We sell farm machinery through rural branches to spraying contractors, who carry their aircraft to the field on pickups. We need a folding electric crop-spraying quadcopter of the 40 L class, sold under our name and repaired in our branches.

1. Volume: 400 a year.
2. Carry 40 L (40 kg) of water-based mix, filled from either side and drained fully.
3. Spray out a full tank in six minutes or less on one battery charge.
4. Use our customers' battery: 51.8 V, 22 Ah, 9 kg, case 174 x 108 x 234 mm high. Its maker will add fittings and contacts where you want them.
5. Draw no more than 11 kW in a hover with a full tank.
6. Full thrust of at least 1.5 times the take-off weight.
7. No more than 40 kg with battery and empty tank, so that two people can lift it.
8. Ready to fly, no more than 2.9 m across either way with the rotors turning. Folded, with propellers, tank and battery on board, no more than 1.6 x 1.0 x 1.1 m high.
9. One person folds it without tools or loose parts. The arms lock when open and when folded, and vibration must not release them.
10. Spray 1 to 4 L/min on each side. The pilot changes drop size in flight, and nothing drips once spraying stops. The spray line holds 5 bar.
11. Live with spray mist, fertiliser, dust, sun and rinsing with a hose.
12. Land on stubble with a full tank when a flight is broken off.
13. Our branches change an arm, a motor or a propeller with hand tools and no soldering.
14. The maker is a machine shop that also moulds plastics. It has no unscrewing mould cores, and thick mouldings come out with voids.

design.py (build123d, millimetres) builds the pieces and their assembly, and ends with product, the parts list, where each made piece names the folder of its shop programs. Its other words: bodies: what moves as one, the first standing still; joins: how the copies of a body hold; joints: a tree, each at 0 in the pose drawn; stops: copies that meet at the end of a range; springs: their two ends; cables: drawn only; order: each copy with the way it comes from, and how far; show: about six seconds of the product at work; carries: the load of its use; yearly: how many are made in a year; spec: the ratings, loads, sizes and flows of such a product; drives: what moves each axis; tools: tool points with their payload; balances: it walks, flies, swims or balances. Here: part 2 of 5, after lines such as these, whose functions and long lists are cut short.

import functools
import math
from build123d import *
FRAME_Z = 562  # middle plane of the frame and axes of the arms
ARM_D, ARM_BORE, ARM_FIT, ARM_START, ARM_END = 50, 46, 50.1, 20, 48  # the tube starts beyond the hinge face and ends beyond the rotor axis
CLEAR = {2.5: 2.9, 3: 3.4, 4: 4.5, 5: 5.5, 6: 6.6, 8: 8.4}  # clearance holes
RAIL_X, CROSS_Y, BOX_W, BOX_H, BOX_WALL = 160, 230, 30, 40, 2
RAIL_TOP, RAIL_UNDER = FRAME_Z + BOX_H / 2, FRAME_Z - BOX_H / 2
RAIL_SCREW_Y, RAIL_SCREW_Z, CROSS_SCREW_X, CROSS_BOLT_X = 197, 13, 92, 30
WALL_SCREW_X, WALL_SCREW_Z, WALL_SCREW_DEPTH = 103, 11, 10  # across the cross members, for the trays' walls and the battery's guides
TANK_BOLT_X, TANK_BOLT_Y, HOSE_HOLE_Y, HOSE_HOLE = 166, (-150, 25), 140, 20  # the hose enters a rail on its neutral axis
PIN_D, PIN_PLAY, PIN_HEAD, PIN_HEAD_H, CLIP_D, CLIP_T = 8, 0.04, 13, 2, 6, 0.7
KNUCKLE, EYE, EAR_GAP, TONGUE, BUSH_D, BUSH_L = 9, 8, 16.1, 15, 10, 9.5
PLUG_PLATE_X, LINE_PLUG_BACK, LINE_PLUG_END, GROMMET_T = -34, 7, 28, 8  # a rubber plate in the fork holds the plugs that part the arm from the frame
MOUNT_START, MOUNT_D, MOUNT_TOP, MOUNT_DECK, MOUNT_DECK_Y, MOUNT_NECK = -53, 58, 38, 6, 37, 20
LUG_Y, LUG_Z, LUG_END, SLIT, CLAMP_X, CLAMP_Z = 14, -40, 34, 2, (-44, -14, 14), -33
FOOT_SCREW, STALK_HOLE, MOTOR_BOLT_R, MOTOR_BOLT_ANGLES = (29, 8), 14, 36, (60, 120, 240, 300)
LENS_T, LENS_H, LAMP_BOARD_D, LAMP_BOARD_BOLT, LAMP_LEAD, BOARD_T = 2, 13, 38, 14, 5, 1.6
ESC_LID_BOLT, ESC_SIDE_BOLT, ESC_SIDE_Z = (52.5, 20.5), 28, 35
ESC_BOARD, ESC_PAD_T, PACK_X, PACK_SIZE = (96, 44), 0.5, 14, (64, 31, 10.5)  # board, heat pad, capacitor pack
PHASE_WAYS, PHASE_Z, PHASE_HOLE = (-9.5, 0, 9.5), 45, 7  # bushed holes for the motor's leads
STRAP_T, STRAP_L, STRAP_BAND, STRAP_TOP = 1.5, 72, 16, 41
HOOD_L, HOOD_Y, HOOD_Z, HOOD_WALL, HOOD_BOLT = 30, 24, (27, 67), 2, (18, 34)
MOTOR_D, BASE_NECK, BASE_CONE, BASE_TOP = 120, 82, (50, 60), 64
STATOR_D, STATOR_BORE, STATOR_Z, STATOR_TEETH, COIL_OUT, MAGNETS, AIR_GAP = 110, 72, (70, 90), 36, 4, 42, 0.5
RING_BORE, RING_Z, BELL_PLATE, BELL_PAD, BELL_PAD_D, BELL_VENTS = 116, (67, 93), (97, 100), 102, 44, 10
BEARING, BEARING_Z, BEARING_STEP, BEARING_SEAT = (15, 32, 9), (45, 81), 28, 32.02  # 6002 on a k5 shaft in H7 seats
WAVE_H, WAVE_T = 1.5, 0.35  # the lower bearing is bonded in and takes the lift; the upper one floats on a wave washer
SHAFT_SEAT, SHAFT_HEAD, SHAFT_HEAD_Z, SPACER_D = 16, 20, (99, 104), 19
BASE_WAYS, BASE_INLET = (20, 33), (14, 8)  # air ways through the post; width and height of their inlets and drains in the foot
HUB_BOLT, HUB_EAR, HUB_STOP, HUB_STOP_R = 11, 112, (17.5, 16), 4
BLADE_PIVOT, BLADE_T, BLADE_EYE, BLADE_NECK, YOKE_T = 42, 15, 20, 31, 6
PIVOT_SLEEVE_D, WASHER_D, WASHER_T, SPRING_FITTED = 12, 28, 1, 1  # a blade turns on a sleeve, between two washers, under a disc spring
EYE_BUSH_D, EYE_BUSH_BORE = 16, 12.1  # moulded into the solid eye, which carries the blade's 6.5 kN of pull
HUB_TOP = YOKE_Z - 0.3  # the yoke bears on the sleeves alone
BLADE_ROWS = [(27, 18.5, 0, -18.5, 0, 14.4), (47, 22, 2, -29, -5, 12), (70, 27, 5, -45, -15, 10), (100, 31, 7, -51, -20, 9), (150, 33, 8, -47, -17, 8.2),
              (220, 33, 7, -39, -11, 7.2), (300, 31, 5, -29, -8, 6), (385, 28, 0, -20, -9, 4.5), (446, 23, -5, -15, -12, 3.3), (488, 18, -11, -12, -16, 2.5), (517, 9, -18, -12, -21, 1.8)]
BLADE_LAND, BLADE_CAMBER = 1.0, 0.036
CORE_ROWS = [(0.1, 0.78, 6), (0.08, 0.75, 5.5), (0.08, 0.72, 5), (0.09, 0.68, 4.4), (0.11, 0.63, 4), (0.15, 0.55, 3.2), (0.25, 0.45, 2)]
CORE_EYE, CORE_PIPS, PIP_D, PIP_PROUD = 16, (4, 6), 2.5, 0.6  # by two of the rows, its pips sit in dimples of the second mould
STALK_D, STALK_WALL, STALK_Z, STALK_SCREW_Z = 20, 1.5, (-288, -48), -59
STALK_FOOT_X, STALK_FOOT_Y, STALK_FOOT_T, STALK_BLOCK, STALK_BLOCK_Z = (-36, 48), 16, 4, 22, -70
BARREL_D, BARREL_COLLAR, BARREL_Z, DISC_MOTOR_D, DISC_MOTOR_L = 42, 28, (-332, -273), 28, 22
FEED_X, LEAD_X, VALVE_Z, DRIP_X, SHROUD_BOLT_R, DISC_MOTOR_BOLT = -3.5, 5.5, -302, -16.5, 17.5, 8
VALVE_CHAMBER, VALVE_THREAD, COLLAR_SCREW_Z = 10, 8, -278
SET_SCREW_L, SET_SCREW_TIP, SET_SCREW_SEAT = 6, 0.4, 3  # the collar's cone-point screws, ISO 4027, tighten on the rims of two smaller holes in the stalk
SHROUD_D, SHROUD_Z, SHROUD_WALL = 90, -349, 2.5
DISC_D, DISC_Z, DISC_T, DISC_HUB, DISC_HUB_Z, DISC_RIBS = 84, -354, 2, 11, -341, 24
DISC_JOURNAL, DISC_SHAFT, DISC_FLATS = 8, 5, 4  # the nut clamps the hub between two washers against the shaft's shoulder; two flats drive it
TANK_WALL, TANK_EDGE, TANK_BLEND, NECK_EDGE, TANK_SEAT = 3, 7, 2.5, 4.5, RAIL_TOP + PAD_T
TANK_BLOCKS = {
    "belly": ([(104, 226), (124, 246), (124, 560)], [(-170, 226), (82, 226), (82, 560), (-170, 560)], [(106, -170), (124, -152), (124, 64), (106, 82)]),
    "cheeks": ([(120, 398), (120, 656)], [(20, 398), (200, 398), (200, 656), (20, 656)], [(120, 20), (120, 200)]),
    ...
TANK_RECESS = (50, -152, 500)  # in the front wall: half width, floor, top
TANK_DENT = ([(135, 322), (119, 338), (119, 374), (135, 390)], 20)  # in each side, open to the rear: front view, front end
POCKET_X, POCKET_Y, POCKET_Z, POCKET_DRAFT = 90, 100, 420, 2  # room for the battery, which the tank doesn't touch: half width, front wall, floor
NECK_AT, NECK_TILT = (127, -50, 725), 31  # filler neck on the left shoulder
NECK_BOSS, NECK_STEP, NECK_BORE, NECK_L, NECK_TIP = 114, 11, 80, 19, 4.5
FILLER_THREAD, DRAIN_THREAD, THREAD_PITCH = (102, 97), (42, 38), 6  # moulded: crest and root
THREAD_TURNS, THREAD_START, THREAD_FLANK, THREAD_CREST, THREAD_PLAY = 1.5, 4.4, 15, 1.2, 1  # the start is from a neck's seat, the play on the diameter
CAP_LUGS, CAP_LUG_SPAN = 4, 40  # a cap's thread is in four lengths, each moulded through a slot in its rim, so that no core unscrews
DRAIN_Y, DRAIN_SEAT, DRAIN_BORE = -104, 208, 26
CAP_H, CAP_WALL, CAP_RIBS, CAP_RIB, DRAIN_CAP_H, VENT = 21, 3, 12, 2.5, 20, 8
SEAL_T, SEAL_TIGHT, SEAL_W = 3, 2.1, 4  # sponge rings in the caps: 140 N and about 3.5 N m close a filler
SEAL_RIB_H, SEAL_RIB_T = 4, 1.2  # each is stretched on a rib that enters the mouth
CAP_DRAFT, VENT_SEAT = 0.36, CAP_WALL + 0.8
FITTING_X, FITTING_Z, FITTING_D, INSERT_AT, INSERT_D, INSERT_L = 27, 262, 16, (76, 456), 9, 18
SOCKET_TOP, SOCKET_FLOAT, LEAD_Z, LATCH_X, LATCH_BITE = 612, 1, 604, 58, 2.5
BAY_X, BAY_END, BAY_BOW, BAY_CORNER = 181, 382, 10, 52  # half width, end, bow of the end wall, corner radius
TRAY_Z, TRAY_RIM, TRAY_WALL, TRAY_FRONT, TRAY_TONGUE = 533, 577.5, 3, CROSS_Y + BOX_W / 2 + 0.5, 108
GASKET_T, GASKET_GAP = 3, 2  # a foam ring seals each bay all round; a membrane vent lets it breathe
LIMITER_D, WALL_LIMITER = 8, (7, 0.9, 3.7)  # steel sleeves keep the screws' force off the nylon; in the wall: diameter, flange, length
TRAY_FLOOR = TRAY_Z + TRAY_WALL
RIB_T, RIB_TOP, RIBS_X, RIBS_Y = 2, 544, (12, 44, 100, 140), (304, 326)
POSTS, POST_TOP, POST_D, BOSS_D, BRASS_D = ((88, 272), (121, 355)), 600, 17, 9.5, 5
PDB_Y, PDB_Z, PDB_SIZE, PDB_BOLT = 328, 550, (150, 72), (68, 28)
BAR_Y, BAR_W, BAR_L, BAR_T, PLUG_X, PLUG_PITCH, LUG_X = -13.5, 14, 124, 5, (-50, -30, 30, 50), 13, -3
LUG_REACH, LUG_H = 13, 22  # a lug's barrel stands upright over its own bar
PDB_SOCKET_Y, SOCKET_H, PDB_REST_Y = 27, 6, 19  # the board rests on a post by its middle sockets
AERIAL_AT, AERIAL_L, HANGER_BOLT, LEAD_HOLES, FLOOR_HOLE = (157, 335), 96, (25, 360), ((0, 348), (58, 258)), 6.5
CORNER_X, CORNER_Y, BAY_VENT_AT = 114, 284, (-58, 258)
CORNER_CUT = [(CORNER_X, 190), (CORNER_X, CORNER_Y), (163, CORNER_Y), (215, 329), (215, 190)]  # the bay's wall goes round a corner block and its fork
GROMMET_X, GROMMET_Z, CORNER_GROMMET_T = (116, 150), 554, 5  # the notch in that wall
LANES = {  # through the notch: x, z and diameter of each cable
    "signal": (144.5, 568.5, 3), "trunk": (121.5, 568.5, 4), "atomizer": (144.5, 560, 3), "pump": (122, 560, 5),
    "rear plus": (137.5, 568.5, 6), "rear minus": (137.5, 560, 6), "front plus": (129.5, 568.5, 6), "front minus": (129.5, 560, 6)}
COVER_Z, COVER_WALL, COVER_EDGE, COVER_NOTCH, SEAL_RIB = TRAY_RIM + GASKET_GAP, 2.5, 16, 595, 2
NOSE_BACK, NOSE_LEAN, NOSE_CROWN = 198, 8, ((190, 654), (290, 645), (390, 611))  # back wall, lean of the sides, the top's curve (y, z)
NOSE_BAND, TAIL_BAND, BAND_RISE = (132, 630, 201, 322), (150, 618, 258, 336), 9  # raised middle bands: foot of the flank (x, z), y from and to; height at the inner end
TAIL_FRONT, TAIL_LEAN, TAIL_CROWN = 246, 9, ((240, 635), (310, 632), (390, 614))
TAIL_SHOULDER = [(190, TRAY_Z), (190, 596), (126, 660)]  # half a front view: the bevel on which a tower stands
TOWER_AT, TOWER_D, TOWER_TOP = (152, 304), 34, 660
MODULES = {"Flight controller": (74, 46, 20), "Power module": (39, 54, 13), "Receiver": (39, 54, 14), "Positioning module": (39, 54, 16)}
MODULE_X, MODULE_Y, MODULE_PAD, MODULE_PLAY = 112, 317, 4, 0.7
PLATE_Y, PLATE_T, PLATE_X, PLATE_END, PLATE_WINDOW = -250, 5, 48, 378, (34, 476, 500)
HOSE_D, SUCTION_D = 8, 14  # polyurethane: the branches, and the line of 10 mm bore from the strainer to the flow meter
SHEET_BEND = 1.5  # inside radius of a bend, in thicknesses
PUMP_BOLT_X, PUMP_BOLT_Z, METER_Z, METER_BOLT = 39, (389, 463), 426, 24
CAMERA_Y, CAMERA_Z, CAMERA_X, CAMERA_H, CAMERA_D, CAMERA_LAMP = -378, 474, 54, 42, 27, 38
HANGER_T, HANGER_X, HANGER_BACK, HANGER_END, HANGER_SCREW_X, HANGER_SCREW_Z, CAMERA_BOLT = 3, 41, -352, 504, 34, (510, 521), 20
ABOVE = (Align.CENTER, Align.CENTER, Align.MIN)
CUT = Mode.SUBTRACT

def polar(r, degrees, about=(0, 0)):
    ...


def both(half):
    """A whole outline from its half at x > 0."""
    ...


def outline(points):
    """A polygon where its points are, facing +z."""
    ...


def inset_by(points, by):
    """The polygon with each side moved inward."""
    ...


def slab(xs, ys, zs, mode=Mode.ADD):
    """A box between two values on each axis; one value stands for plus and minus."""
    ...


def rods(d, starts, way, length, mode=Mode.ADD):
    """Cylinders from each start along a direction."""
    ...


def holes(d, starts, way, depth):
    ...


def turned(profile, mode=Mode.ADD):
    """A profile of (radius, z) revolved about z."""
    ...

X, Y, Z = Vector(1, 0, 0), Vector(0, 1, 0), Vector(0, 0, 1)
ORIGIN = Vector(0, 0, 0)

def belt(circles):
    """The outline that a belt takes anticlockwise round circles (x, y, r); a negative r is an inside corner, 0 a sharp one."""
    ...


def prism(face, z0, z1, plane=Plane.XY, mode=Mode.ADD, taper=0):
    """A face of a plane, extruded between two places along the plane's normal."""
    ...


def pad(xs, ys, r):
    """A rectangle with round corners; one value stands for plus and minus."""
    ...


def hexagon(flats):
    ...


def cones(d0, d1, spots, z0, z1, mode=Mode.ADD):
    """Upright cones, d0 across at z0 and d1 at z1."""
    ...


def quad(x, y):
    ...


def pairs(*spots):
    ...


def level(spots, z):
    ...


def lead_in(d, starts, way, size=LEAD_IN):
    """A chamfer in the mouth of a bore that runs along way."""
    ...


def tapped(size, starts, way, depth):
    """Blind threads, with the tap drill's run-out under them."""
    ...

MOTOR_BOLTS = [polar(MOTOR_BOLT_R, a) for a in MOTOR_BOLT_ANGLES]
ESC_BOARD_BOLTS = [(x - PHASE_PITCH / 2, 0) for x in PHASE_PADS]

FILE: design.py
def controller_sheet(thickness):
    with BuildPart() as sheet:
        prism(pad(ESC_BOARD[0] / 2, ESC_BOARD[1] / 2, 2), 0, thickness)
        holes(3.2, level(ESC_BOARD_BOLTS, 0), Z, thickness)
    return sheet.part


def make_controller_board():
    return controller_sheet(BOARD_T)


def make_heat_pad():
    return controller_sheet(ESC_PAD_T)


STRAP_OPEN = STRAP_L / 2 - STRAP_BAND  # half the gap between its two bands
STRAP_ARCH, STRAP_WEB = (-3, 9), (10, 17, 29)  # feet and crown of the arch; half width, floor and shoulder of the notch over it


def strap_side(low):
    """One side of the strap (x, z), from the height low: two bands with round tabs, and the arched web between them."""
    (foot, crown), (half, floor, shoulder), r = STRAP_ARCH, STRAP_WEB, STRAP_TOP - ESC_SIDE_Z
    right = [(0, crown - 12, -12), (STRAP_OPEN, foot, 0), (STRAP_OPEN, low, 0), (STRAP_L / 2, low, 0), (STRAP_L / 2 - r, ESC_SIDE_Z, r), (STRAP_OPEN + r, ESC_SIDE_Z, r), (STRAP_OPEN - 3, shoulder, -3), (half - 3, floor + 3, -3)]
    return belt([*right, *[(-x, z, radius) for x, z, radius in right[:0:-1]]])


def make_controller_strap():
    r = ARM_D / 2
    with BuildPart() as strap:
        prism(belt([(0, 0, r + STRAP_T), (r + STRAP_T, STRAP_TOP, 0), (-r - STRAP_T, STRAP_TOP, 0)]), -STRAP_L / 2, STRAP_L / 2, Plane.YZ)
        prism(belt([(0, 0, r), (r, STRAP_TOP + 1, 0), (-r, STRAP_TOP + 1, 0)]), -STRAP_L, STRAP_L, Plane.YZ, CUT)
        prism(strap_side(-ARM_D), -ARM_D, ARM_D, Plane.XZ, Mode.INTERSECT)
        holes(CLEAR[3], [(x, -ARM_D, ESC_SIDE_Z) for x in (ESC_SIDE_BOLT, -ESC_SIDE_BOLT)], Y, 2 * ARM_D)
    return strap.part


def hood_body(inset):
    """The lead hood along z, from the controller's end wall; its y points up."""
    with BuildPart() as body:
        prism(pad(HOOD_Y - inset, (HOOD_Z[0] + inset, HOOD_Z[1] - inset), 6 - inset), HOOD_L, inset, taper=1)
    return body.part


def make_lead_hood():
    outside, inside = hood_body(0), hood_body(HOOD_WALL)
    with BuildPart() as hood:
        add(outside)
        add(inside, mode=CUT)
        prism(pad(PHASE_WAYS[-1] + 5.5, (PHASE_Z - 5.5, PHASE_Z + 5.5), 5), 0, HOOD_WALL, mode=CUT)
        holes(CLEAR[3], level(pairs(HOOD_BOLT), 0), Z, HOOD_WALL)
    return hood.part


# ---- Motor
def sector(r0, r1, a0, a1, corner):
    """A window between two radii and two angles, with round corners."""
    with BuildSketch(mode=Mode.PRIVATE) as window:
        with BuildLine():
            inner, outer = CenterArc((0, 0), r0, a0, a1 - a0), CenterArc((0, 0), r1, a0, a1 - a0)
            Line(inner @ 0, outer @ 0)
            Line(inner @ 1, outer @ 1)
        make_face()
        fillet(window.vertices(), corner)
    return window.face()


BASE_PROFILE = [(BASE_NECK / 2, MOUNT_TOP), (BASE_NECK / 2, BASE_CONE[0]), (MOTOR_D / 2 - 1, BASE_CONE[1]), (MOTOR_D / 2 - 1, BASE_TOP), (STATOR_BORE / 2 + 2, BASE_TOP),
                (STATOR_BORE / 2 + 2, STATOR_Z[0]), (STATOR_BORE / 2 - 0.02, STATOR_Z[0]), (STATOR_BORE / 2 - 0.02, STATOR_Z[1] - 1), (STATOR_BORE / 2 - 1, STATOR_Z[1])]
BASE_SHOULDERS = (BEARING_Z[0] + BEARING[2], BEARING_Z[1] - WAVE_H)


def make_motor_base():
    seat, step, (low, high) = BEARING_SEAT / 2, BEARING_STEP / 2, BASE_SHOULDERS
    with BuildPart() as base:
        turned([*BASE_PROFILE, (seat + 0.5, STATOR_Z[1]), (seat, STATOR_Z[1] - 0.5), (seat, high), (step, high), (step, low), (seat, low), (seat, MOUNT_TOP + 0.5), (seat + 0.5, MOUNT_TOP)])
        for a in range(0, 360, 60):
            prism(sector(*BASE_WAYS, a + 7, a + 53, 5.5), MOUNT_TOP, STATOR_Z[1], mode=CUT)
            prism(sector(BASE_NECK / 2 + 1, MOTOR_D / 2 - 5, a - 24, a + 24, 5.5), MOUNT_TOP, BASE_TOP, mode=CUT)
        with Locations((0, 0, MOUNT_TOP)), PolarLocations(BASE_NECK / 2 - 3, 6, 30):
            Box(18, *BASE_INLET, align=ABOVE, mode=CUT)
        tapped(4, level(MOTOR_BOLTS, MOUNT_TOP), Z, 10)
    return base.part


def make_stator():
    z0, z1, yoke, tip = *STATOR_Z, STATOR_BORE / 2 + 5, STATOR_D / 2
    with BuildPart() as stator:
        with BuildSketch(Plane.XY.offset(z0)):
            Circle(yoke)
            with PolarLocations((yoke + tip) / 2, STATOR_TEETH):
                Rectangle(tip - yoke + 2, 3.6)
            with PolarLocations(tip - 0.5, STATOR_TEETH):
                Rectangle(2.4, 7.6)
            Circle(tip, mode=Mode.INTERSECT)
            Circle(STATOR_BORE / 2, mode=CUT)
        extrude(amount=z1 - z0)
        with Locations((0, 0, (z0 + z1) / 2)), PolarLocations(yoke + 6.5, STATOR_TEETH):
            Box(10, 6.8, z1 - z0 + 2 * COIL_OUT)  # coils
    return stator.part


def make_magnet_ring():
    with BuildPart() as ring:
        rods(MOTOR_D, [(0, 0, RING_Z[0])], Z, RING_Z[1] - RING_Z[0])
        holes(RING_BORE, [(0, 0, RING_Z[0])], Z, RING_Z[1] - RING_Z[0])
        with Locations((0, 0, sum(STATOR_Z) / 2)), PolarLocations(STATOR_D / 2 + AIR_GAP + 1.5, MAGNETS):
            Box(3, 7, STATOR_Z[1] - STATOR_Z[0])
    return ring.part


BELL_LIP, BELL_BOSS = RING_Z[1] - 2.5, STATOR_Z[1] + 2  # undersides of the spigot and of the middle boss


def make_motor_bell():
    rim, lip, boss = MOTOR_D / 2, RING_BORE / 2 - 0.02, BELL_PAD_D / 2
    with BuildPart() as bell:
        turned([(SHAFT_SEAT / 2, STATOR_Z[1]), (SHAFT_HEAD / 2, STATOR_Z[1]), (SHAFT_HEAD / 2, BELL_BOSS), (boss, BELL_BOSS), (boss, BELL_PLATE[0]), (lip - 2.5, BELL_PLATE[0]),
                (lip - 2.5, BELL_LIP), (lip, BELL_LIP), (lip, RING_Z[1]), (rim, RING_Z[1]), (rim, BELL_PLATE[1] - 2), (rim - 3, BELL_PLATE[1]), (boss + 2, BELL_PLATE[1]), (boss, BELL_PAD),
                (SHAFT_HEAD / 2 + 0.1, BELL_PAD), (SHAFT_HEAD / 2 + 0.1, SHAFT_HEAD_Z[0]), (SHAFT_SEAT / 2, SHAFT_HEAD_Z[0])])
        for k in range(BELL_VENTS):  # swept slots that fan the air out
            a = k * 360 / BELL_VENTS
            prism(belt([(*polar(33, a), 3.5), (*polar(49, a + 16), 4.5)]), BELL_PLATE[0], BELL_PAD, mode=CUT)
        holes(4, level(quad(HUB_BOLT, HUB_BOLT), BELL_PAD), -Z, BELL_PAD - BELL_BOSS)
    return bell.part


SHAFT_END, SHAFT_RADII = BEARING_Z[0] + 0.2, (BEARING[0] / 2 + 0.002, SHAFT_SEAT / 2 + 0.015, SHAFT_HEAD / 2 - 0.02)


def make_motor_shaft():
    r, seat, head = SHAFT_RADII
    with BuildPart() as shaft:
        turned([(0, SHAFT_END), (r - 0.5, SHAFT_END), (r, SHAFT_END + 0.5), (r, STATOR_Z[1] + 0.3), (seat, STATOR_Z[1] + 1.5), (seat, SHAFT_HEAD_Z[0]), (head, SHAFT_HEAD_Z[0]),
                (head, SHAFT_HEAD_Z[1] - 0.5), (head - 0.5, SHAFT_HEAD_Z[1]), (0, SHAFT_HEAD_Z[1])])
        tapped(6, [(0, 0, SHAFT_END)], Z, 13)
    return shaft.part


SPACER_L, SPACER_BORE = BEARING_Z[1] - BEARING_Z[0] - BEARING[2], BEARING[0] + 0.2


def make_bearing_spacer():
    return ring(SPACER_D, SPACER_BORE, SPACER_L)


# ---- Propeller
BLADE_BOLTS, HUB_SINK = pairs((BLADE_PIVOT, 0)), BELL_PAD + 4
BLADE_SWING = math.degrees(math.atan2(HUB_STOP[1], HUB_STOP[0] - BLADE_PIVOT) - math.asin((BLADE_EYE + HUB_STOP_R) / math.hypot(HUB_STOP[1], HUB_STOP[0] - BLADE_PIVOT)))


def make_propeller_hub():
    stops = [(x, y, HUB_STOP_R) for x, y in quad(*HUB_STOP)]
    with BuildPart() as hub:
        prism(belt([(BLADE_PIVOT, 0, WASHER_D / 2), *stops[:2], (-BLADE_PIVOT, 0, WASHER_D / 2), *stops[2:]]), BELL_PAD, HUB_EAR)
        prism(belt(stops), HUB_EAR, HUB_TOP)  # its corners stop the blades
        holes(8, level(BLADE_BOLTS, BELL_PAD), Z, HUB_EAR - BELL_PAD)
        holes(CLEAR[4], level(quad(HUB_BOLT, HUB_BOLT), BELL_PAD), Z, 10)
        holes(8, level(quad(HUB_BOLT, HUB_BOLT), HUB_SINK), Z, HUB_TOP - HUB_SINK)
        holes(SHAFT_HEAD, [(0, 0, BELL_PAD)], Z, SHAFT_HEAD_Z[1] - BELL_PAD + 0.3)
        lead_in(SHAFT_HEAD, [(0, 0, BELL_PAD)], Z, 0.3)
        holes(14, [(0, 0, BELL_PAD)], Z, HUB_TOP - BELL_PAD)
    return hub.part


def make_propeller_yoke():
    with BuildPart() as yoke:
        prism(belt([(BLADE_PIVOT, 0, WASHER_D / 2), (0, 7, 14), (-BLADE_PIVOT, 0, WASHER_D / 2), (0, -7, 14)]), 0, YOKE_T)
        holes(5, level(quad(HUB_BOLT, HUB_BOLT), 0), Z, YOKE_T)  # a key reaches the hub's screws, so the propeller comes off whole
        holes(CLEAR[8], level(BLADE_BOLTS, 0), Z, YOKE_T)
    return yoke.part


def blade_line(row, hand, side, core=None):
    """Points from the leading to the trailing edge: upper (1) or lower (-1) face, or the camber line (0); core: its row, if it is meant."""
    x, y0, z0, y1, z1, thick = row
    (start, end, thick), points = core or (0, 1, thick), []
    for u in (0, 0.03, 0.1, 0.22, 0.38, 0.55, 0.72, 0.87, 1):
        s, half = start + u * (end - start), BLADE_LAND / 2 + (thick - BLADE_LAND) / 2 * 2.6 * math.sqrt(u) * (1 - u)
        camber = BLADE_CAMBER * max(y0 - y1 - 2 * BLADE_EYE, 0) * 6 * s * (1 - s)
        points.append(Vector(x, hand * (y0 + s * (y1 - y0)), z0 + s * (z1 - z0) + camber + side * half))
    return points


def blade_curve(row, hand, side, core=None):
    return Edge.make_spline(blade_line(row, hand, side, core), parameters=[0, 0.06, 0.14, 0.26, 0.41, 0.57, 0.73, 0.87, 1])


def blade_loft(hand, cores, straight=False):
    sections = []
    for row, core in zip(BLADE_ROWS, cores):
        upper, lower = blade_curve(row, hand, 1, core), blade_curve(row, hand, -1, core)
        sections.append(Wire([upper, Edge.make_line(upper @ 1, lower @ 1), lower, Edge.make_line(lower @ 0, upper @ 0)]))
    return Solid.make_loft(sections, straight)


@functools.cache
def blade_body(hand):
    """Both shots and the bush as one solid. It points along x from its bolt; hand 1 turns anticlockwise."""
    root = belt([(0, 0, BLADE_EYE), (BLADE_NECK - 4, 4 - BLADE_EYE, 4), (BLADE_NECK - 4, BLADE_EYE - 4, 4)])
    with BuildPart() as body:
        for side in (1, -1):
            prism(root, 0, side * BLADE_T / 2, taper=1.5)
        add(blade_loft(hand, [None] * len(BLADE_ROWS)))
    return body.part


def blade_pips(hand):
    with BuildPart() as pips:
        for k in CORE_PIPS:
            at, high = blade_line(BLADE_ROWS[k], hand, 0, CORE_ROWS[k])[4] - X * PIP_D, BLADE_ROWS[k][-1] / 2 + PIP_PROUD
            rods(PIP_D, [at - Z * high], Z, 2 * high)
    return pips.part


@functools.cache
def blade_core(hand):
    """Without its hole; the flat behind the eye takes the gate."""
    pips, root = blade_pips(hand), belt([(-2, 2, CORE_EYE - 2), (-2, -2, CORE_EYE - 2), (BLADE_NECK - 6, 5 - CORE_EYE, 4), (BLADE_NECK - 6, CORE_EYE - 5, 4)])
    with BuildPart() as core:
        for side in (1, -1):
            prism(root, 0, side * (CORE_ROWS[0][2] / 2 + 0.1), taper=1.5)
        add([blade_loft(hand, CORE_ROWS, straight=True), pips])
    return core.part


def bushed(solid, less=()):
    """What is left of a solid round the eye's bush."""
    with BuildPart() as shot:
        add(solid)
        for other in less:
            add(other, mode=CUT)
        holes(EYE_BUSH_D, [(0, 0, -BLADE_T)], Z, 2 * BLADE_T)
    return shot.part


def make_blade_core_ccw():
    return bushed(blade_core(1))


def make_blade_core_cw():
    return bushed(blade_core(-1))


def make_eye_bush():
    return ring(EYE_BUSH_D, EYE_BUSH_BORE, BLADE_T)


def make_blade_ccw():
    return bushed(blade_body(1), [blade_core(1)])


def make_blade_cw():
    return bushed(blade_body(-1), [blade_core(-1)])


# ---- Atomizer
def make_stalk_foot():
    under = LUG_Z - STALK_FOOT_T
    with BuildPart() as foot:
        prism(pad(STALK_FOOT_X, STALK_FOOT_Y, 6), LUG_Z, under)
        prism(pad(STALK_BLOCK, STALK_FOOT_Y, 6), under, STALK_BLOCK_Z)
        holes(STALK_D + 0.1, [(0, 0, STALK_Z[1])], -Z, 40)
        lead_in(STALK_D + 0.1, [(0, 0, STALK_BLOCK_Z)], Z)
        holes(STALK_HOLE, [(0, 0, LUG_Z)], -Z, 20)
        holes(CLEAR[4], level(quad(*FOOT_SCREW), LUG_Z), -Z, STALK_FOOT_T)
        holes(5, [(0, -STALK_FOOT_Y, STALK_SCREW_Z)], Y, 2 * STALK_FOOT_Y)
    return foot.part


def make_stalk():
    with BuildPart() as stalk:
        rods(STALK_D, [(0, 0, STALK_Z[0])], Z, STALK_Z[1] - STALK_Z[0])
        holes(STALK_D - 2 * STALK_WALL, [(0, 0, STALK_Z[0])], Z, STALK_Z[1] - STALK_Z[0])
        holes(CLEAR[5], [(0, -STALK_D, STALK_SCREW_Z)], Y, 2 * STALK_D)
        holes(SET_SCREW_SEAT, [(0, -STALK_D, COLLAR_SCREW_Z)], Y, 2 * STALK_D)
    return stalk.part


SHROUD_BOLTS = [polar(SHROUD_BOLT_R, 120 * k) for k in range(3)]
DISC_MOTOR_BOLTS = [(0, side * DISC_MOTOR_BOLT) for side in (1, -1)]
VALVE_FACE, VALVE_STEP = 1.5 - BARREL_D / 2, DRIP_X + 2.5
COLLAR_SCREWS = [(Z * COLLAR_SCREW_Z + way * BARREL_COLLAR / 2, way) for way in (Y, -Y)]


def make_atomizer_barrel():
    z0, z1, r = *BARREL_Z, BARREL_D / 2
    with BuildPart() as barrel:
        turned([(0, STALK_Z[0]), (STALK_D / 2 + 0.05, STALK_Z[0]), (STALK_D / 2 + 0.05, z1), (BARREL_COLLAR / 2 - 1, z1), (BARREL_COLLAR / 2, z1 - 1), (BARREL_COLLAR / 2, z1 - 9), (r, z1 - 17),
                (r, z0), (DISC_MOTOR_D / 2 + 0.1, z0), (DISC_MOTOR_D / 2 + 0.1, z0 + DISC_MOTOR_L + 0.5), (0, z0 + DISC_MOTOR_L + 0.5)])
        lead_in(STALK_D + 0.1, [(0, 0, z1)], -Z)
        lead_in(DISC_MOTOR_D + 0.2, [(0, 0, z0)], Z, 0.3)
        holes(6, [(FEED_X, 0, STALK_Z[0])], -Z, 8)  # M6 for the hose's barb
        holes(5, [(FEED_X, 0, STALK_Z[0])], -Z, STALK_Z[0] - VALVE_Z)
        holes(4, [(LEAD_X, 0, STALK_Z[0])], -Z, 25)
        holes(14, [(VALVE_FACE, 0, VALVE_Z)], -X, 5)
        holes(VALVE_CHAMBER, [(VALVE_FACE, 0, VALVE_Z)], X, VALVE_STEP - VALVE_FACE)
        holes(8, [(VALVE_STEP, 0, VALVE_Z)], X, VALVE_THREAD + 1.5)  # M8 x 1 for the valve
        holes(7, [(VALVE_STEP, 0, VALVE_Z)], X, VALVE_THREAD + 5)
        holes(3, [(DRIP_X, 0, z0)], Z, VALVE_Z - z0)
        tapped(3, level(SHROUD_BOLTS, z0), Z, 7)
        for at, way in COLLAR_SCREWS:
            holes(4, [at], -way, BARREL_COLLAR / 2)
    return barrel.part


def shroud_body(inset):
    top, flare = BARREL_Z[0] - inset, 0.5 * inset
    with BuildPart() as body:
        turned([(0, top), (BARREL_D / 2 + 2 - flare / 2, top), (SHROUD_D / 2 - 0.2 - inset, SHROUD_Z + 4 - 1.7 * flare), (SHROUD_D / 2 - inset, SHROUD_Z), (0, SHROUD_Z)])
    return body.part


def make_atomizer_shroud():
    outside, inside = shroud_body(0), shroud_body(SHROUD_WALL)
    with BuildPart() as shroud:
        add(outside)
        add(inside, mode=CUT)
        for d, spots in ((CLEAR[3], SHROUD_BOLTS), (CLEAR[2.5], DISC_MOTOR_BOLTS), (4.5, [(DRIP_X, 0)]), (DISC_JOURNAL + 1, [(0, 0)])):
            holes(d, level(spots, BARREL_Z[0]), -Z, SHROUD_WALL)
    return shroud.part


def make_atomizer_disc():
    top = DISC_Z + DISC_T
    with BuildPart() as disc:
        prism(outline([polar(DISC_D / 2 - 2 * (k % 2), k * 180 / (2 * DISC_RIBS)) for k in range(4 * DISC_RIBS)]), DISC_Z, top)  # the teeth shed even drops
        with Locations((0, 0, top)), PolarLocations(DISC_D / 2 - 13, DISC_RIBS):
            Box(20, 1.2, 1.5, align=ABOVE)
        cones(DISC_HUB + 0.4, DISC_HUB, [(0, 0)], top, DISC_HUB_Z)
        with BuildSketch(Plane.XY.offset(DISC_Z)):
            Circle(DISC_SHAFT / 2 + 0.03)
            Rectangle(DISC_FLATS + 0.06, DISC_HUB, mode=Mode.INTERSECT)
        extrude(amount=DISC_HUB_Z - DISC_Z, taper=-0.5, mode=CUT)
    return disc.part


# ---- Tank
def tank_block(front, side, plan, inset):
    with BuildPart() as block:
        prism(outline(inset_by(both(front), inset)), -400, 400, Plane.XZ)
        prism(outline(inset_by(side, inset)), -400, 400, Plane.YZ, Mode.INTERSECT)
        prism(outline(inset_by(both(plan), inset)), 0, 900, mode=Mode.INTERSECT)
        fillet(block.edges(), TANK_EDGE - inset)
    return block.part


def neck_plane(side):
    """A filler neck's seat; its x lies in the mould's parting."""
    return Plane(origin=(side * NECK_AT[0], *NECK_AT[1:]), x_dir=X.rotate(Axis.Y, side * NECK_TILT), z_dir=Z.rotate(Axis.Y, side * NECK_TILT)).offset(NECK_STEP)


DRAIN_PLANE = Plane((0, DRAIN_Y, DRAIN_SEAT), X, -Z)


def neck_profile(root, inset):
    """A neck's tip as circles (radius, z, r), from its seat at z = 0."""
    return [(root / 2 - NECK_TIP, NECK_L - NECK_TIP, NECK_TIP - inset), (0, NECK_L - inset, 0)]


def thread_ridge(foot, crest, z, starts, span):
    """Lengths of a right-hand ridge between two diameters, in degrees from where it crosses the x axis at z; its foot is sunk in the wall."""
    foot += math.copysign(1, foot - crest)
    wide = THREAD_CREST / 2 + abs(foot - crest) / 2 * math.tan(math.radians(THREAD_FLANK))
    section = Plane.XZ * outline([(foot / 2, z - wide), (crest / 2, z - THREAD_CREST / 2), (crest / 2, z + THREAD_CREST / 2), (foot / 2, z + wide)])
    length = Solid.sweep(section, Wire([Edge.make_helix(THREAD_PITCH, THREAD_PITCH * span / 360, crest / 2, (0, 0, z))]), is_frenet=True)
    return [Location((0, 0, THREAD_PITCH * start / 360), (0, 0, start)) * length for start in starts]


def filler_neck(side, inset):
    """A boss on the shoulder, and the neck on it."""
    r, edge, low, root = NECK_BOSS / 2 - NECK_EDGE, NECK_EDGE - inset, -36, FILLER_THREAD[1]
    with BuildPart() as boss:
        revolve(Plane.XZ * belt([(0, low + inset, 0), (r, low + NECK_EDGE, edge), (r, -NECK_EDGE, edge), (root / 2 + 1, 1, -1 - inset), *neck_profile(root, inset)]), Axis.Z)
    return neck_plane(side).location * boss.part


def drain_neck(inset):
    with BuildPart() as neck:
        revolve(Plane.XZ * belt([(0, -10, 0), (DRAIN_THREAD[1] / 2 - inset, -10, 0), *neck_profile(DRAIN_THREAD[1], inset)]), Axis.Z)
    return DRAIN_PLANE.location * neck.part


def tank_dents(inset):
    view, front = TANK_DENT
    with BuildPart() as dents:
        prism(outline(inset_by(view, -inset)), inset - front, -110, Plane.XZ)
        fillet([e for e in dents.edges() if e.center().X < view[0][0] - 1], 2 + inset)
        mirror(about=Plane.YZ)
    return dents.part


@functools.cache
def tank_body(inset):
    """The shut tank as a solid; with the wall as inset, the room in it. Each block is blended in a little tighter than the one before."""
    half, floor, top = TANK_RECESS
    recess = tank_block([(half + 30, 150), (half + 30, top)], [(-260, 150), (floor, 150), (floor, top - 20), (floor - 24, top), (-260, top)], [(half + 24, -260), (half - 6, floor)], -inset)
    flare = (300 - POCKET_Y) * math.tan(math.radians(POCKET_DRAFT))
    pocket = tank_block([(200, 300), (200, 900)], [(POCKET_Y, POCKET_Z), (300, POCKET_Z - flare), (300, 800), (POCKET_Y, 800)], [(POCKET_X, POCKET_Y), (POCKET_X + flare, 300)], -inset)
    first, *blocks = [tank_block(*views, inset) for views in TANK_BLOCKS.values()]
    blocks.append([filler_neck(side, inset) for side in (1, -1)])
    with BuildPart() as body:
        add(first)
        add(tank_dents(inset), mode=CUT)
        fillet(body.edges(Select.NEW), NECK_EDGE - inset)
        for k, block in enumerate(blocks):
            add(block)
            fillet(body.edges(Select.NEW), TANK_BLEND - 0.15 * k + inset)
        add(drain_neck(inset))
        fillet(body.edges(Select.NEW), 1 + inset)
        add([recess, pocket], mode=CUT)
        fillet(body.edges(Select.NEW), TANK_EDGE - 1 - inset)
    return body.part


TANK_FRONT = TANK_BLOCKS["belly"][2][0][1]
# Four nuts hold the tank down; the two in its front wall are spare
TANK_NUTS = [*[(Vector(x, y, TANK_SEAT), -Z) for x, y in pairs(*[(TANK_BOLT_X, y) for y in TANK_BOLT_Y])], *[(Vector(x, TANK_FRONT, z), -Y) for x, z in pairs(INSERT_AT)]]
TANK_FITTINGS = [Vector(x, TANK_RECESS[1], z) for x, z in pairs((FITTING_X, FITTING_Z))]
TANK_NECKS = [*[(neck_plane(side), NECK_BORE, FILLER_THREAD) for side in (1, -1)], (DRAIN_PLANE, DRAIN_BORE, DRAIN_THREAD)]


@functools.cache
def moulded_tank():
    """The outside as the mould gives it."""
    body, ridges = tank_body(0), [seat.location * ridge for seat, _, (crest, root) in TANK_NECKS for ridge in thread_ridge(root, crest, THREAD_START, range(0, round(360 * THREAD_TURNS), 180), 180)]
    with BuildPart() as tank:
        add([body, *ridges])
    return tank.part


@functools.cache
def make_tank():
    outside, room = moulded_tank(), tank_body(TANK_WALL)
    with BuildPart() as tank:
        add(outside)
        add(room, mode=CUT)
        for seat, bore, _ in TANK_NECKS:
            holes(bore, [seat.offset(NECK_L).origin], -seat.z_dir, TANK_WALL + 1)
        holes(FITTING_D, TANK_FITTINGS, Y, TANK_WALL + 1)
        for at, way in TANK_NUTS:
            holes(INSERT_D, [at], -way, TANK_WALL + 1)
    return tank.part


CAP_LUG_ANGLES = [(k + 0.5) * 360 / CAP_LUGS for k in range(CAP_LUGS)]


def cap_thread_z(thread):
    """A cap's ridge starts half a turn after its neck's, and bears on that one's underside."""
    lap = (thread[0] - thread[1] - THREAD_PLAY) / 2 * math.tan(math.radians(THREAD_FLANK))
    return THREAD_START + THREAD_PITCH / 2 - THREAD_CREST - lap - NECK_L - SEAL_TIGHT


def cap_slots(thread):
    """From the middle of each length of thread up through the cap's top."""
    (crest, root), half = thread, CAP_LUG_SPAN / 2 + 2
    with BuildPart() as slots:
        for a in CAP_LUG_ANGLES:
            prism(sector(root / 2 + 0.3, (crest + THREAD_PLAY) / 2, a - half, a + half, 0.5), cap_thread_z(thread) + THREAD_PITCH * a / 360, CAP_WALL + 1, taper=-1)
    return slots.part


def cap_shell(thread, height, mouth):
    """A ribbed screw cap; its seal lies against z = 0, inside the slots, and its mouth points down."""
    (crest, root), slots = thread, cap_slots(thread)
    r, drop, rib = crest / 2 + CAP_WALL, height - CAP_WALL, (mouth - 1) / 2
    with BuildPart() as shell:
        turned([(0, CAP_WALL), (r - 1.4, CAP_WALL), (r - 0.4, CAP_WALL - 1), (r, -drop), (0, -drop)])
        for k in range(CAP_RIBS):
            cones(2 * CAP_RIB, 2 * CAP_RIB - 0.8, [polar(r - 0.4, k * 360 / CAP_RIBS)], -drop, CAP_WALL - 2)
        cones(crest + THREAD_PLAY, crest + THREAD_PLAY - CAP_DRAFT, [(0, 0)], -drop, 0, CUT)
        add(slots, mode=CUT)
        add(thread_ridge(crest + THREAD_PLAY, root + THREAD_PLAY, cap_thread_z(thread), [a - CAP_LUG_SPAN / 2 for a in CAP_LUG_ANGLES], CAP_LUG_SPAN))
        turned([(rib, 0), (rib, 1 - SEAL_RIB_H), (rib - 0.3, -SEAL_RIB_H), (rib - SEAL_RIB_T + 0.1, -SEAL_RIB_H), (rib - SEAL_RIB_T, 0)])
    return shell.part


def make_filler_cap():
    shell = cap_shell(FILLER_THREAD, CAP_H, NECK_BORE)
    with BuildPart() as cap:
        add(shell)
        cones(32, 30, [(0, 0)], CAP_WALL, VENT_SEAT)
        holes(VENT, [ORIGIN], Z, VENT_SEAT)
    return cap.part


def make_drain_cap():
    """Its rib also centres the strainer, and turns round it."""
    return cap_shell(DRAIN_THREAD, DRAIN_CAP_H, DRAIN_BORE)


# ---- Trays and covers
def bay_plan(front, inset=0.0):
    """Plan of a bay from y = front to its bowed end wall."""
    x, bow = BAY_X - inset, (BAY_X**2 + BAY_BOW**2) / (2 * BAY_BOW)
    corner = BAY_END - bow + math.sqrt((bow - inset) ** 2 - x * x)
    with BuildSketch(mode=Mode.PRIVATE) as plan:
        with BuildLine():
            Polyline((-x, corner), (-x, front), (x, front), (x, corner))
            ThreePointArc((x, corner), (0, BAY_END - inset), (-x, corner))
        make_face()
        fillet(plan.vertices().group_by(Axis.Y)[-1], BAY_CORNER - inset)
    return plan.face()


def ruled(*sections):
    """A solid between faces (z, face)."""
    return Solid.make_loft([(Pos(0, 0, z) * face).outer_wire() for z, face in sections], True)


def corner_cuts(z0, z1, grow0, grow1):
    """Room for the two corner blocks of a bay."""
    return [ruled(*[(z, outline(inset_by([(side * x, y) for x, y in CORNER_CUT], -grow))) for z, grow in ((z0, grow0), (z1, grow1))]) for side in (1, -1)]

def tray_body(inset):
    with BuildPart() as body:
        add(ruled((TRAY_Z + inset, bay_plan(TRAY_FRONT + 1.2 * inset, inset + 1.5)), (TRAY_RIM, bay_plan(TRAY_FRONT + 0.5 + 0.85 * inset, inset))))
        add(corner_cuts(TRAY_Z - 1, TRAY_RIM + 1, inset + 0.8, inset), mode=CUT)
    return body.part


def grommet_outline():
    """The notch in a corner's wall (x, z)."""
    x0, x1 = GROMMET_X
    return belt([(x0 + 4, GROMMET_Z + 3, 3), (x1 - 4, GROMMET_Z + 3, 3), (x1, TRAY_RIM, 0), (x0, TRAY_RIM, 0)])


def grommet_notches():
    with BuildPart() as notches:
        prism(grommet_outline(), 3 - CORNER_Y, -CORNER_Y - 6, Plane.XZ)
        mirror(about=Plane.YZ)
    return notches.part


GROMMET_Y = CORNER_Y + TRAY_WALL / 2
TRAY_POSTS, PDB_BOLTS = pairs(*POSTS), [(x, PDB_Y + y) for x, y in quad(*PDB_BOLT)]
TRAY_BOLTS = pairs((CROSS_SCREW_X, CROSS_Y), (CROSS_BOLT_X, CROSS_Y))
WALL_SCREWS = [Vector(x, CROSS_Y + BOX_W / 2, z) for x, z in pairs((WALL_SCREW_X, FRAME_Z + WALL_SCREW_Z))]  # with the tongue's bolts, they make a bracket of the tray
MODULE_SEATS = {0: "Flight controller", MODULE_X: "Power module", -MODULE_X: "Receiver"}


def post_wells():
    """The hollows of the cover's posts, open below."""
    with BuildPart() as wells:
        cones(POST_D - 5, POST_D - 7.5, TRAY_POSTS, TRAY_Z, POST_TOP - TRAY_WALL)
    return wells.part


@functools.cache
def make_tray(drilled=True):
    outside, room, wells, notches = tray_body(0), tray_body(TRAY_WALL), post_wells(), grommet_notches()
    with BuildPart() as ribs:
        for x in (side * at for at in RIBS_X for side in (1, -1)):
            prism(outline([(x - RIB_T / 2, TRAY_FLOOR - 1), (x + RIB_T / 2, TRAY_FLOOR - 1), (x + RIB_T / 2 - 0.2, RIB_TOP), (x - RIB_T / 2 + 0.2, RIB_TOP)]), -200, -400, Plane.XZ)
        for y in RIBS_Y:
            prism(outline([(y - RIB_T / 2, TRAY_FLOOR - 1), (y + RIB_T / 2, TRAY_FLOOR - 1), (y + RIB_T / 2 - 0.2, RIB_TOP), (y - RIB_T / 2 + 0.2, RIB_TOP)]), -200, 200, Plane.YZ)
        add(tray_body(TRAY_WALL / 2), mode=Mode.INTERSECT)
        for x, name in MODULE_SEATS.items():  # flat seats; the ends of the ribs set each module's heading
            long, wide = (size / 2 + MODULE_PLAY for size in MODULES[name][:2])
            prism(pad((x - long, x + long), (MODULE_Y - wide, MODULE_Y + wide), 0.5), TRAY_FLOOR - 1, RIB_TOP, mode=CUT, taper=-1)
    with BuildPart() as tray:
        add(outside)
        prism(pad(TRAY_TONGUE, (CROSS_Y - 12, TRAY_FRONT + 8), 4), TRAY_Z, TRAY_FLOOR)  # reaches under the cross member
        add(room, mode=CUT)
        add(ribs.part)
        cones(12.6, 12.2, TRAY_BOLTS, TRAY_FLOOR, RAIL_UNDER)
        cones(POST_D, POST_D - 2.5, TRAY_POSTS, TRAY_FLOOR, POST_TOP)
        cones(6.6, 6, PDB_BOLTS, TRAY_FLOOR, PDB_Z)
        cones(3.6, 3, [(RIBS_X[0], PDB_Y + PDB_REST_Y)], TRAY_FLOOR, PDB_Z)
        add([wells, notches], mode=CUT)
        holes(CLEAR[4], level(TRAY_POSTS, POST_TOP), -Z, TRAY_WALL)
        holes(LIMITER_D, level(TRAY_BOLTS, TRAY_Z), Z, 12)
        holes(2.4, level(PDB_BOLTS, PDB_Z), -Z, PDB_Z - TRAY_FLOOR)
        for d, spots in ((FLOOR_HOLE, [*pairs(AERIAL_AT), *LEAD_HOLES, BAY_VENT_AT]), (CLEAR[4], pairs(HANGER_BOLT))):
            holes(d, level(spots, TRAY_Z), Z, TRAY_WALL)
        if drilled:
            holes(WALL_LIMITER[0], WALL_SCREWS, Y, 5)
    return tray.part


def rim_plan(inset):
    return bay_plan(TRAY_FRONT + inset, inset) - [outline(inset_by([(side * x, y) for x, y in CORNER_CUT], -inset)) for side in (1, -1)]


def make_gasket():
    with BuildPart() as gasket:
        prism(rim_plan(0), 0, GASKET_T)
        prism(rim_plan(TRAY_WALL + 0.5), 0, GASKET_T, mode=CUT)
    return gasket.part


def corner_grommet(lanes):
    """Flat in x and y, and bonded in its notch; the bare ends of the leads are drawn through its tight holes."""
    with BuildPart() as grommet:
        prism(grommet_outline(), 0, CORNER_GROMMET_T)
        for x, z, d in (LANES[name] for name in lanes):
            holes(d - 0.3, [(x, z)], Z, CORNER_GROMMET_T)
    return grommet.part


def make_tail_grommet():
    return corner_grommet(LANES)


def make_nose_grommet():
    return corner_grommet(("signal", "trunk"))


def crowned(crown, inset, lift=0):
    """All that lies under a cover's top; lift raises its inner end."""
    (y0, z0), (y1, z1), (y2, z2) = [(y, z - inset + lift * (crown[-1][0] - y) / (crown[-1][0] - crown[0][0])) for y, z in crown]
    with BuildSketch(Plane.YZ.offset(-200), mode=Mode.PRIVATE) as side:
        with BuildLine():
            ThreePointArc((y0, z0), (y1, z1), (y2, z2))
            Polyline((y2, z2), (y2, TRAY_Z), (y0, TRAY_Z), (y0, z0))
        make_face()
    return Solid.extrude(side.sketch.face(), (400, 0, 0))


def cover_body(front, crown, lean, front_lean, inset):
    """A cover as a solid; with the wall as inset, the room in it."""
    side, back = (90 * math.tan(math.radians(a)) for a in (lean, front_lean))
    with BuildPart() as body:
        add(ruled((COVER_Z, bay_plan(front + inset, inset)), (COVER_Z + 90, bay_plan(front + inset + back, inset + side))))
        add(crowned(crown, inset), mode=Mode.INTERSECT)
        fillet([e for e in body.faces().sort_by(Axis.Z)[-1].edges() if e.center().Y > front + 30], COVER_EDGE - inset)
    return body.part


def raised_band(sizes, crown, inset):
    """It stands highest at a cover's inner end, and runs out into the top."""
    x, z, start, end = sizes
    with BuildPart() as band:
        prism(outline(inset_by(both([(x, z), (x - 90, z + 45)]), inset)), -start, -end, Plane.XZ)
        prism(outline(inset_by([(start, z - 10), (end + 10, z - 10), (end + 10, z + 50), (start + 6, z + 50)], inset)), -200, 200, Plane.YZ, Mode.INTERSECT)
        add(crowned(crown, inset + 7, BAND_RISE + 7), mode=Mode.INTERSECT)
    return band.part


@functools.cache
def nose_body(inset):
    shell, (brow, cheek) = cover_body(NOSE_BACK, NOSE_CROWN, NOSE_LEAN, 1, inset), TANK_BLOCKS["brow"][2][:2]
    notch = both([(cheek[0] + 12, -cheek[1] - 8), (brow[0] + 2, 2 - brow[1])])  # round the tank's brow
    band = raised_band(NOSE_BAND, NOSE_CROWN, inset)
    with BuildPart() as body:
        add([shell, band])
        add(ruled(*[(z, outline(inset_by(notch, -inset - grow))) for z, grow in ((COVER_Z - 2, 0), (COVER_Z + 98, 2))]), mode=CUT)
    return body.part


@functools.cache
def tail_body(inset):
    shell, band = cover_body(TAIL_FRONT, TAIL_CROWN, TAIL_LEAN, TAIL_LEAN, inset), raised_band(TAIL_BAND, TAIL_CROWN, inset)
    with BuildPart() as tower:
        cones(TOWER_D + 6 - 2 * inset, TOWER_D - 2 - 2 * inset, [(0, 0)], POST_TOP, TOWER_TOP - inset)
        fillet(tower.edges().sort_by(Axis.Z)[-1], 5 - inset)
    with BuildPart() as body:
        add([shell, band])
        prism(outline(inset_by(both(TAIL_SHOULDER), inset)), -200, -400, Plane.XZ, Mode.INTERSECT)
        with Locations(*pairs(TOWER_AT)):
            add(tower.part)
    return body.part


def cover_corners(top, inset):
    """What lies outside a cover's sealing rib, or with its thickness as inset, outside the sealed room; the rib's draft is half a degree."""
    rise = (top - COVER_Z) * math.tan(math.radians(0.55))
    return corner_cuts(COVER_Z, top, 0.3 + inset, 0.3 + inset + (rise if inset else -rise))


def cover(body):
    """Walls and screw bosses of a cover, notched over the corner blocks; behind the notches a rib comes down on the gasket."""
    with BuildPart() as ribs:
        add(cover_corners(TOWER_TOP, SEAL_RIB))
        add(cover_corners(TOWER_TOP, 0), mode=CUT)
        add(body(COVER_WALL / 2), mode=Mode.INTERSECT)
    with BuildPart() as bosses:
        cones(BOSS_D, BOSS_D + 1.2, TRAY_POSTS, POST_TOP, 660)
        add(body(COVER_WALL / 2), mode=Mode.INTERSECT)
    with BuildPart() as bores:
        rods(BRASS_D, level(TRAY_POSTS, POST_TOP), Z, 8)
        cones(BRASS_D - 0.3, BRASS_D - 1.7, TRAY_POSTS, POST_TOP + 8, 660)
        add(body(COVER_WALL), mode=Mode.INTERSECT)
    with BuildPart() as shell:
        add(body(0))
        add(body(COVER_WALL), mode=CUT)
        add([bosses.part, ribs.part])
        add([bores.part, *cover_corners(COVER_NOTCH, 0)], mode=CUT)
    return shell.part


@functools.cache
def make_nose_cover():
    shell, room, y = cover(nose_body), nose_body(COVER_WALL / 2), TRAY_FRONT + 0.7
    with BuildPart() as bulkhead:  # it stands on the tray's front wall
        prism(outline([(y, COVER_Z), (y + SEAL_RIB, COVER_Z), (y + SEAL_RIB + 0.8, COVER_Z + 85), (y - 0.8, COVER_Z + 85)]), 1 - CORNER_X, CORNER_X - 1, Plane.YZ)
        add(room, mode=Mode.INTERSECT)
    with BuildPart() as nose:
        add([shell, bulkhead.part])
        slab(200, (150, TRAY_FRONT), (COVER_Z - 1, RAIL_TOP + 0.3), CUT)  # over the rails and the cross member
    return nose.part


def lead_outline(low, grow):
    return belt([(-23 - grow, low, 0), (23 + grow, low, 0), (14, LEAD_Z + 1, 6 + grow), (-14, LEAD_Z + 1, 6 + grow)])


def lead_notch():
    """The way of the battery's leads through the tail cover."""
    with BuildPart() as notch:
        prism(lead_outline(COVER_Z - 1, 0), 5 - TAIL_FRONT, -TAIL_FRONT - 12, Plane.XZ)
    return notch.part


def make_lead_grommet():
    """Flat in x and y; it stands on the gasket, and the cover's notch squeezes it."""
    with BuildPart() as grommet:
        prism(lead_outline(TRAY_RIM + GASKET_T, 0.6), 0, GROMMET_T)
        holes(7.6, pairs((LUG_X + LUG_REACH, LEAD_Z)), Z, GROMMET_T)
    return grommet.part


@functools.cache
def make_tail_cover():
    shell, notch = cover(tail_body), lead_notch()
    with BuildPart() as tail:
        add(shell)
        add(notch, mode=CUT)
    return tail.part


# ---- Power distribution: origin in the middle of the board's underside; the plus bar lies toward the battery
BAR_GAP = 6
BAR_AXES = [BAR_Y + side * (BAR_W + BAR_GAP) / 2 for side in (-1, 1)]
BAR_LUGS = [(LUG_X, BAR_AXES[0]), (-LUG_X, BAR_AXES[1])]
PLUG_PIN, ARM_PLUG_H = 6, 36


def make_distribution_board():
    with BuildPart() as board:
        prism(pad(PDB_SIZE[0] / 2, PDB_SIZE[1] / 2, 4), 0, BOARD_T)
        holes(3.2, level(quad(*PDB_BOLT), 0), Z, BOARD_T)
        holes(6, level(BAR_LUGS, 0), Z, BOARD_T)
    return board.part


def make_busbar():
    with BuildPart() as bar:
        prism(pad(BAR_L / 2, BAR_W / 2, 2), 0, BAR_T)
        holes(5, [(LUG_X, 0, 0)], Z, BAR_T)
    return bar.part


# ---- Brackets under the nose
PUMP_BOLTS = [(side * PUMP_BOLT_X, z) for z in PUMP_BOLT_Z for side in (1, -1)]
HANGER_SCREWS = pairs(*[(HANGER_SCREW_X, z) for z in HANGER_SCREW_Z])
PLATE_BACK = 12 - CROSS_Y


def angle_plate(y, back, end, t, half):
    """A plate that hangs at y from a flange under the tray."""
    r = SHEET_BEND * t
    centre = (y + t + r, TRAY_Z - t - r)
    prism(belt([(y, end, 0), (y + t, end, 0), (*centre, -r), (back, TRAY_Z - t, 0), (back, TRAY_Z, 0), (*centre, r + t)]), -half, half, Plane.YZ)


def make_pump_plate():
    with BuildPart() as plate:
        angle_plate(PLATE_Y, PLATE_BACK, PLATE_END, PLATE_T, PLATE_X)
        prism(pad(PLATE_X, (PLATE_END, 600), 8), 200, 260, Plane.XZ, Mode.INTERSECT)
        prism(pad(PLATE_WINDOW[0], PLATE_WINDOW[1:], 5), 200, 260, Plane.XZ, CUT)
        holes(CLEAR[5], [(x, PLATE_Y, z) for x, z in PUMP_BOLTS], Y, PLATE_T)
        holes(3, [(x, PLATE_Y, z) for x, z in pairs((METER_BOLT, METER_Z))], Y, PLATE_T)
        holes(CLEAR[5], level(pairs((CROSS_BOLT_X, -CROSS_Y)), TRAY_Z), -Z, PLATE_T)
    return plate.part


def make_camera_hanger():
    with BuildPart() as hanger:
        angle_plate(CAMERA_Y + HANGER_T, HANGER_BACK, HANGER_END, HANGER_T, HANGER_X)
        holes(3, [(x, CAMERA_Y, z) for x, z in HANGER_SCREWS], Y, 2 * HANGER_T)
        holes(CLEAR[4], [(x, -y, TRAY_Z) for x, y in pairs(HANGER_BOLT)], -Z, HANGER_T)
    return hanger.part


def make_camera_plate():
    """Flat in x and y; in the aircraft its y points up."""
    top, low, wide = HANGER_SCREW_Z[1] + 3, HANGER_SCREW_Z[0] - 3, HANGER_X - 3
    with BuildPart() as plate:
        prism(belt([(-CAMERA_BOLT - 4, CAMERA_Z - 4, 5), (CAMERA_BOLT + 4, CAMERA_Z - 4, 5), (wide, low, 3), (wide, top, 3), (-wide, top, 3), (-wide, low, 3)]), 0, HANGER_T)
        prism(belt([(0, CAMERA_Z + 22, 3), (19, top - 4, 2), (-19, top - 4, 2)]), 0, HANGER_T, mode=CUT)
        holes(CLEAR[3], level([*HANGER_SCREWS, *pairs((CAMERA_BOLT, CAMERA_Z))], 0), Z, HANGER_T)
        holes(8, [(0, CAMERA_Z + 6, 0)], Z, HANGER_T)
    return plate.part


# ---- Bought parts
HEADS = {"ISO4762": {2.5: (4.5, 2.5, 2), 3: (5.5, 3, 2.5), 4: (7, 4, 3), 5: (8.5, 5, 4), 6: (10, 6, 5), 8: (13, 8, 6)},  # head diameter, height, key
         "ISO7380": {2.5: (4.7, 1.4, 1.5), 3: (5.7, 1.65, 2), 4: (7.6, 2.2, 2.5), 5: (9.5, 2.75, 3), 6: (10.5, 3.3, 4)}}
NUTS = {4: (7, 3.2, 5), 5: (8, 4.7, 6.2), 6: (10, 5.2, 7)}  # across flats, height of the hexagon, height in all


def ring(outer, bore, height):
    with BuildPart() as part:
        rods(outer, [ORIGIN], Z, height)
        holes(bore, [ORIGIN], Z, height)
    return part.part


def solid_of(profile):
    with BuildPart() as part:
        turned(profile)
    return part.part


def make_screw(standard, d, length):
    head, high, key = HEADS[standard][d]
    crown = [(head / 2, 0.9 * high), (0.45 * head, high)] if standard == "ISO4762" else [(head / 2, 0.15 * high), (0.42 * head, 0.55 * high), (0.62 * key, high)]
    with BuildPart() as screw:
        turned([(0, -length), (0.39 * d, -length), (d / 2, 0.11 * d - length), (d / 2, 0), (head / 2, 0), *crown, (0, high)])
        prism(hexagon(key), 0.45 * high, high, mode=CUT)
    return screw.part


def make_lock_nut(d):
    flats, hexagon_h, high = NUTS[d]
    with BuildPart() as nut:
        prism(hexagon(flats), 0, hexagon_h)
        cones(0.94 * flats, 0.8 * flats, [(0, 0)], hexagon_h, high)
        holes(d, [ORIGIN], Z, high)
    return nut.part


def make_thin_nut():
    with BuildPart() as nut:
        prism(hexagon(10), 0, 3.2)
        holes(6, [ORIGIN], Z, 3.2)
    return nut.part


def make_tapping_screw():
    with BuildPart() as screw:
        turned([(0, -9.5), (0.3, -9.5), (1.45, -7.2), (1.45, 0), (2.75, 0), (2.75, 1.4), (1.8, 2.4), (0, 2.4)])
        slab(1.4, 0.35, (1.2, 2.4), CUT)
        slab(0.35, 1.4, (1.2, 2.4), CUT)
    return screw.part


def set_screw_cone(d):
    """How far under a set screw's top its 90 degree point is d across."""
    return SET_SCREW_L - (d - SET_SCREW_TIP) / 2


def make_set_screw():
    with BuildPart() as screw:
        turned([(0, -SET_SCREW_L), (SET_SCREW_TIP / 2, -SET_SCREW_L), (2, -set_screw_cone(4)), (2, 0), (0, 0)])
        prism(hexagon(2), -1.5, 0, mode=CUT)
    return screw.part


def make_disc_spring():
    """DIN 2093 C 25, 1.6 high when free; pressed down to its fitted height it gives 580 N."""
    cone = SPRING_FITTED - 0.7
    return solid_of([(12.5, cone), (12.5, SPRING_FITTED), (6.1, 0.7), (6.1, 0)])


def make_wave_washer():
    """Three waves, 3 high when free; at its fitted height it gives 60 N."""
    rise = WAVE_H + 0.2 - WAVE_T
    with BuildPart() as washer:
        for start in range(0, 360, 60):
            for a in range(start, start + 61, 15):
                with BuildSketch(Plane.XZ.rotated((0, 0, a))), Locations((14.5, WAVE_T / 2 - 0.1 + rise * math.sin(math.radians(1.5 * a)) ** 2)):
                    Rectangle(2.5, WAVE_T)
            loft()
    return washer.part


def make_hose_clip():
    """A one-ear clip, pinched shut on a hose that lies over its barb."""
    with BuildPart() as clip:
        rods(SUCTION_D + 1, [(0, 0, -3)], Z, 6)
        slab((0, SUCTION_D / 2 + 3), 1.5, 3)
        holes(SUCTION_D, [(0, 0, -3)], Z, 6)
    return clip.part


def make_hose_ferrule():
    """Crimped on a branch hose, before the stalk is slid down over it."""
    return ring(HOSE_D + 1.4, HOSE_D + 0.6, 8)


def make_clip():
    with BuildPart() as clip:
        add(ring(12, CLIP_D, CLIP_T))
        prism(outline([(0, -2.6), (7, -2.6), (7, 2.6), (0, 2.6)]), 0, CLIP_T, mode=CUT)
    return clip.part


def make_bush():
    return solid_of([(PIN_D / 2, 1), (7.5, 1), (7.5, 0), (BUSH_D / 2 + 0.02, 0), (BUSH_D / 2 + 0.02, 1 - BUSH_L), (PIN_D / 2, 1 - BUSH_L)])


BLIND_RIVET_D = 4  # body diameter
BLIND_RIVET_GRIP = 4.0  # stack that it is drawn set in
BLIND_RIVET_HEAD = 8.4  # head diameter
BLIND_RIVET_RIM = 0.59  # thickness of the head's rim, over the sheet
BLIND_RIVET_CROWN = 1.7  # height of the head over the sheet
BLIND_RIVET_SINK = 0.0  # depth of the 120 degree countersink, 0 for a dome head
BLIND_RIVET_BULB = 5.8  # diameter of the set blind end
BLIND_RIVET_MANDREL = 2.45  # mandrel diameter


def make_blind_rivet_body():
    bore, back = BLIND_RIVET_MANDREL / 2, -BLIND_RIVET_GRIP
    with BuildPart() as body:
        with BuildSketch(Plane.XZ):
            with BuildLine():
                Polyline((BLIND_RIVET_HEAD / 2, BLIND_RIVET_RIM), (BLIND_RIVET_HEAD / 2, 0), (BLIND_RIVET_D / 2, -BLIND_RIVET_SINK), (BLIND_RIVET_D / 2, back))
                Spline((BLIND_RIVET_D / 2, back), (BLIND_RIVET_BULB / 2, back - 0.4 * BLIND_RIVET_D), (0.54 * BLIND_RIVET_D, back - BLIND_RIVET_D), tangents=((1, 0), (-0.2, -1)))  # swollen by the mandrel
                Polyline((0.54 * BLIND_RIVET_D, back - BLIND_RIVET_D), (bore, back - BLIND_RIVET_D), (bore, BLIND_RIVET_CROWN))
                ThreePointArc((bore, BLIND_RIVET_CROWN), (0.32 * BLIND_RIVET_HEAD, BLIND_RIVET_RIM + 0.72 * (BLIND_RIVET_CROWN - BLIND_RIVET_RIM)), (BLIND_RIVET_HEAD / 2, BLIND_RIVET_RIM))
            make_face()
        revolve(axis=Axis.Z)
    return body.part


def make_blind_rivet_mandrel():
    top, tail = 0.3 * BLIND_RIVET_CROWN, -BLIND_RIVET_GRIP - BLIND_RIVET_D
    with BuildPart() as mandrel:
        with Locations((0, 0, (top + tail) / 2)):
            Cylinder(BLIND_RIVET_MANDREL / 2, top - tail)  # broken off inside the head
        with Locations((0, 0, tail - 0.2 * BLIND_RIVET_D)):
            Cylinder(0.46 * BLIND_RIVET_D, 0.4 * BLIND_RIVET_D)
        fillet(mandrel.edges().group_by(Axis.Z)[0], 0.25 * BLIND_RIVET_D)
    return mandrel.part
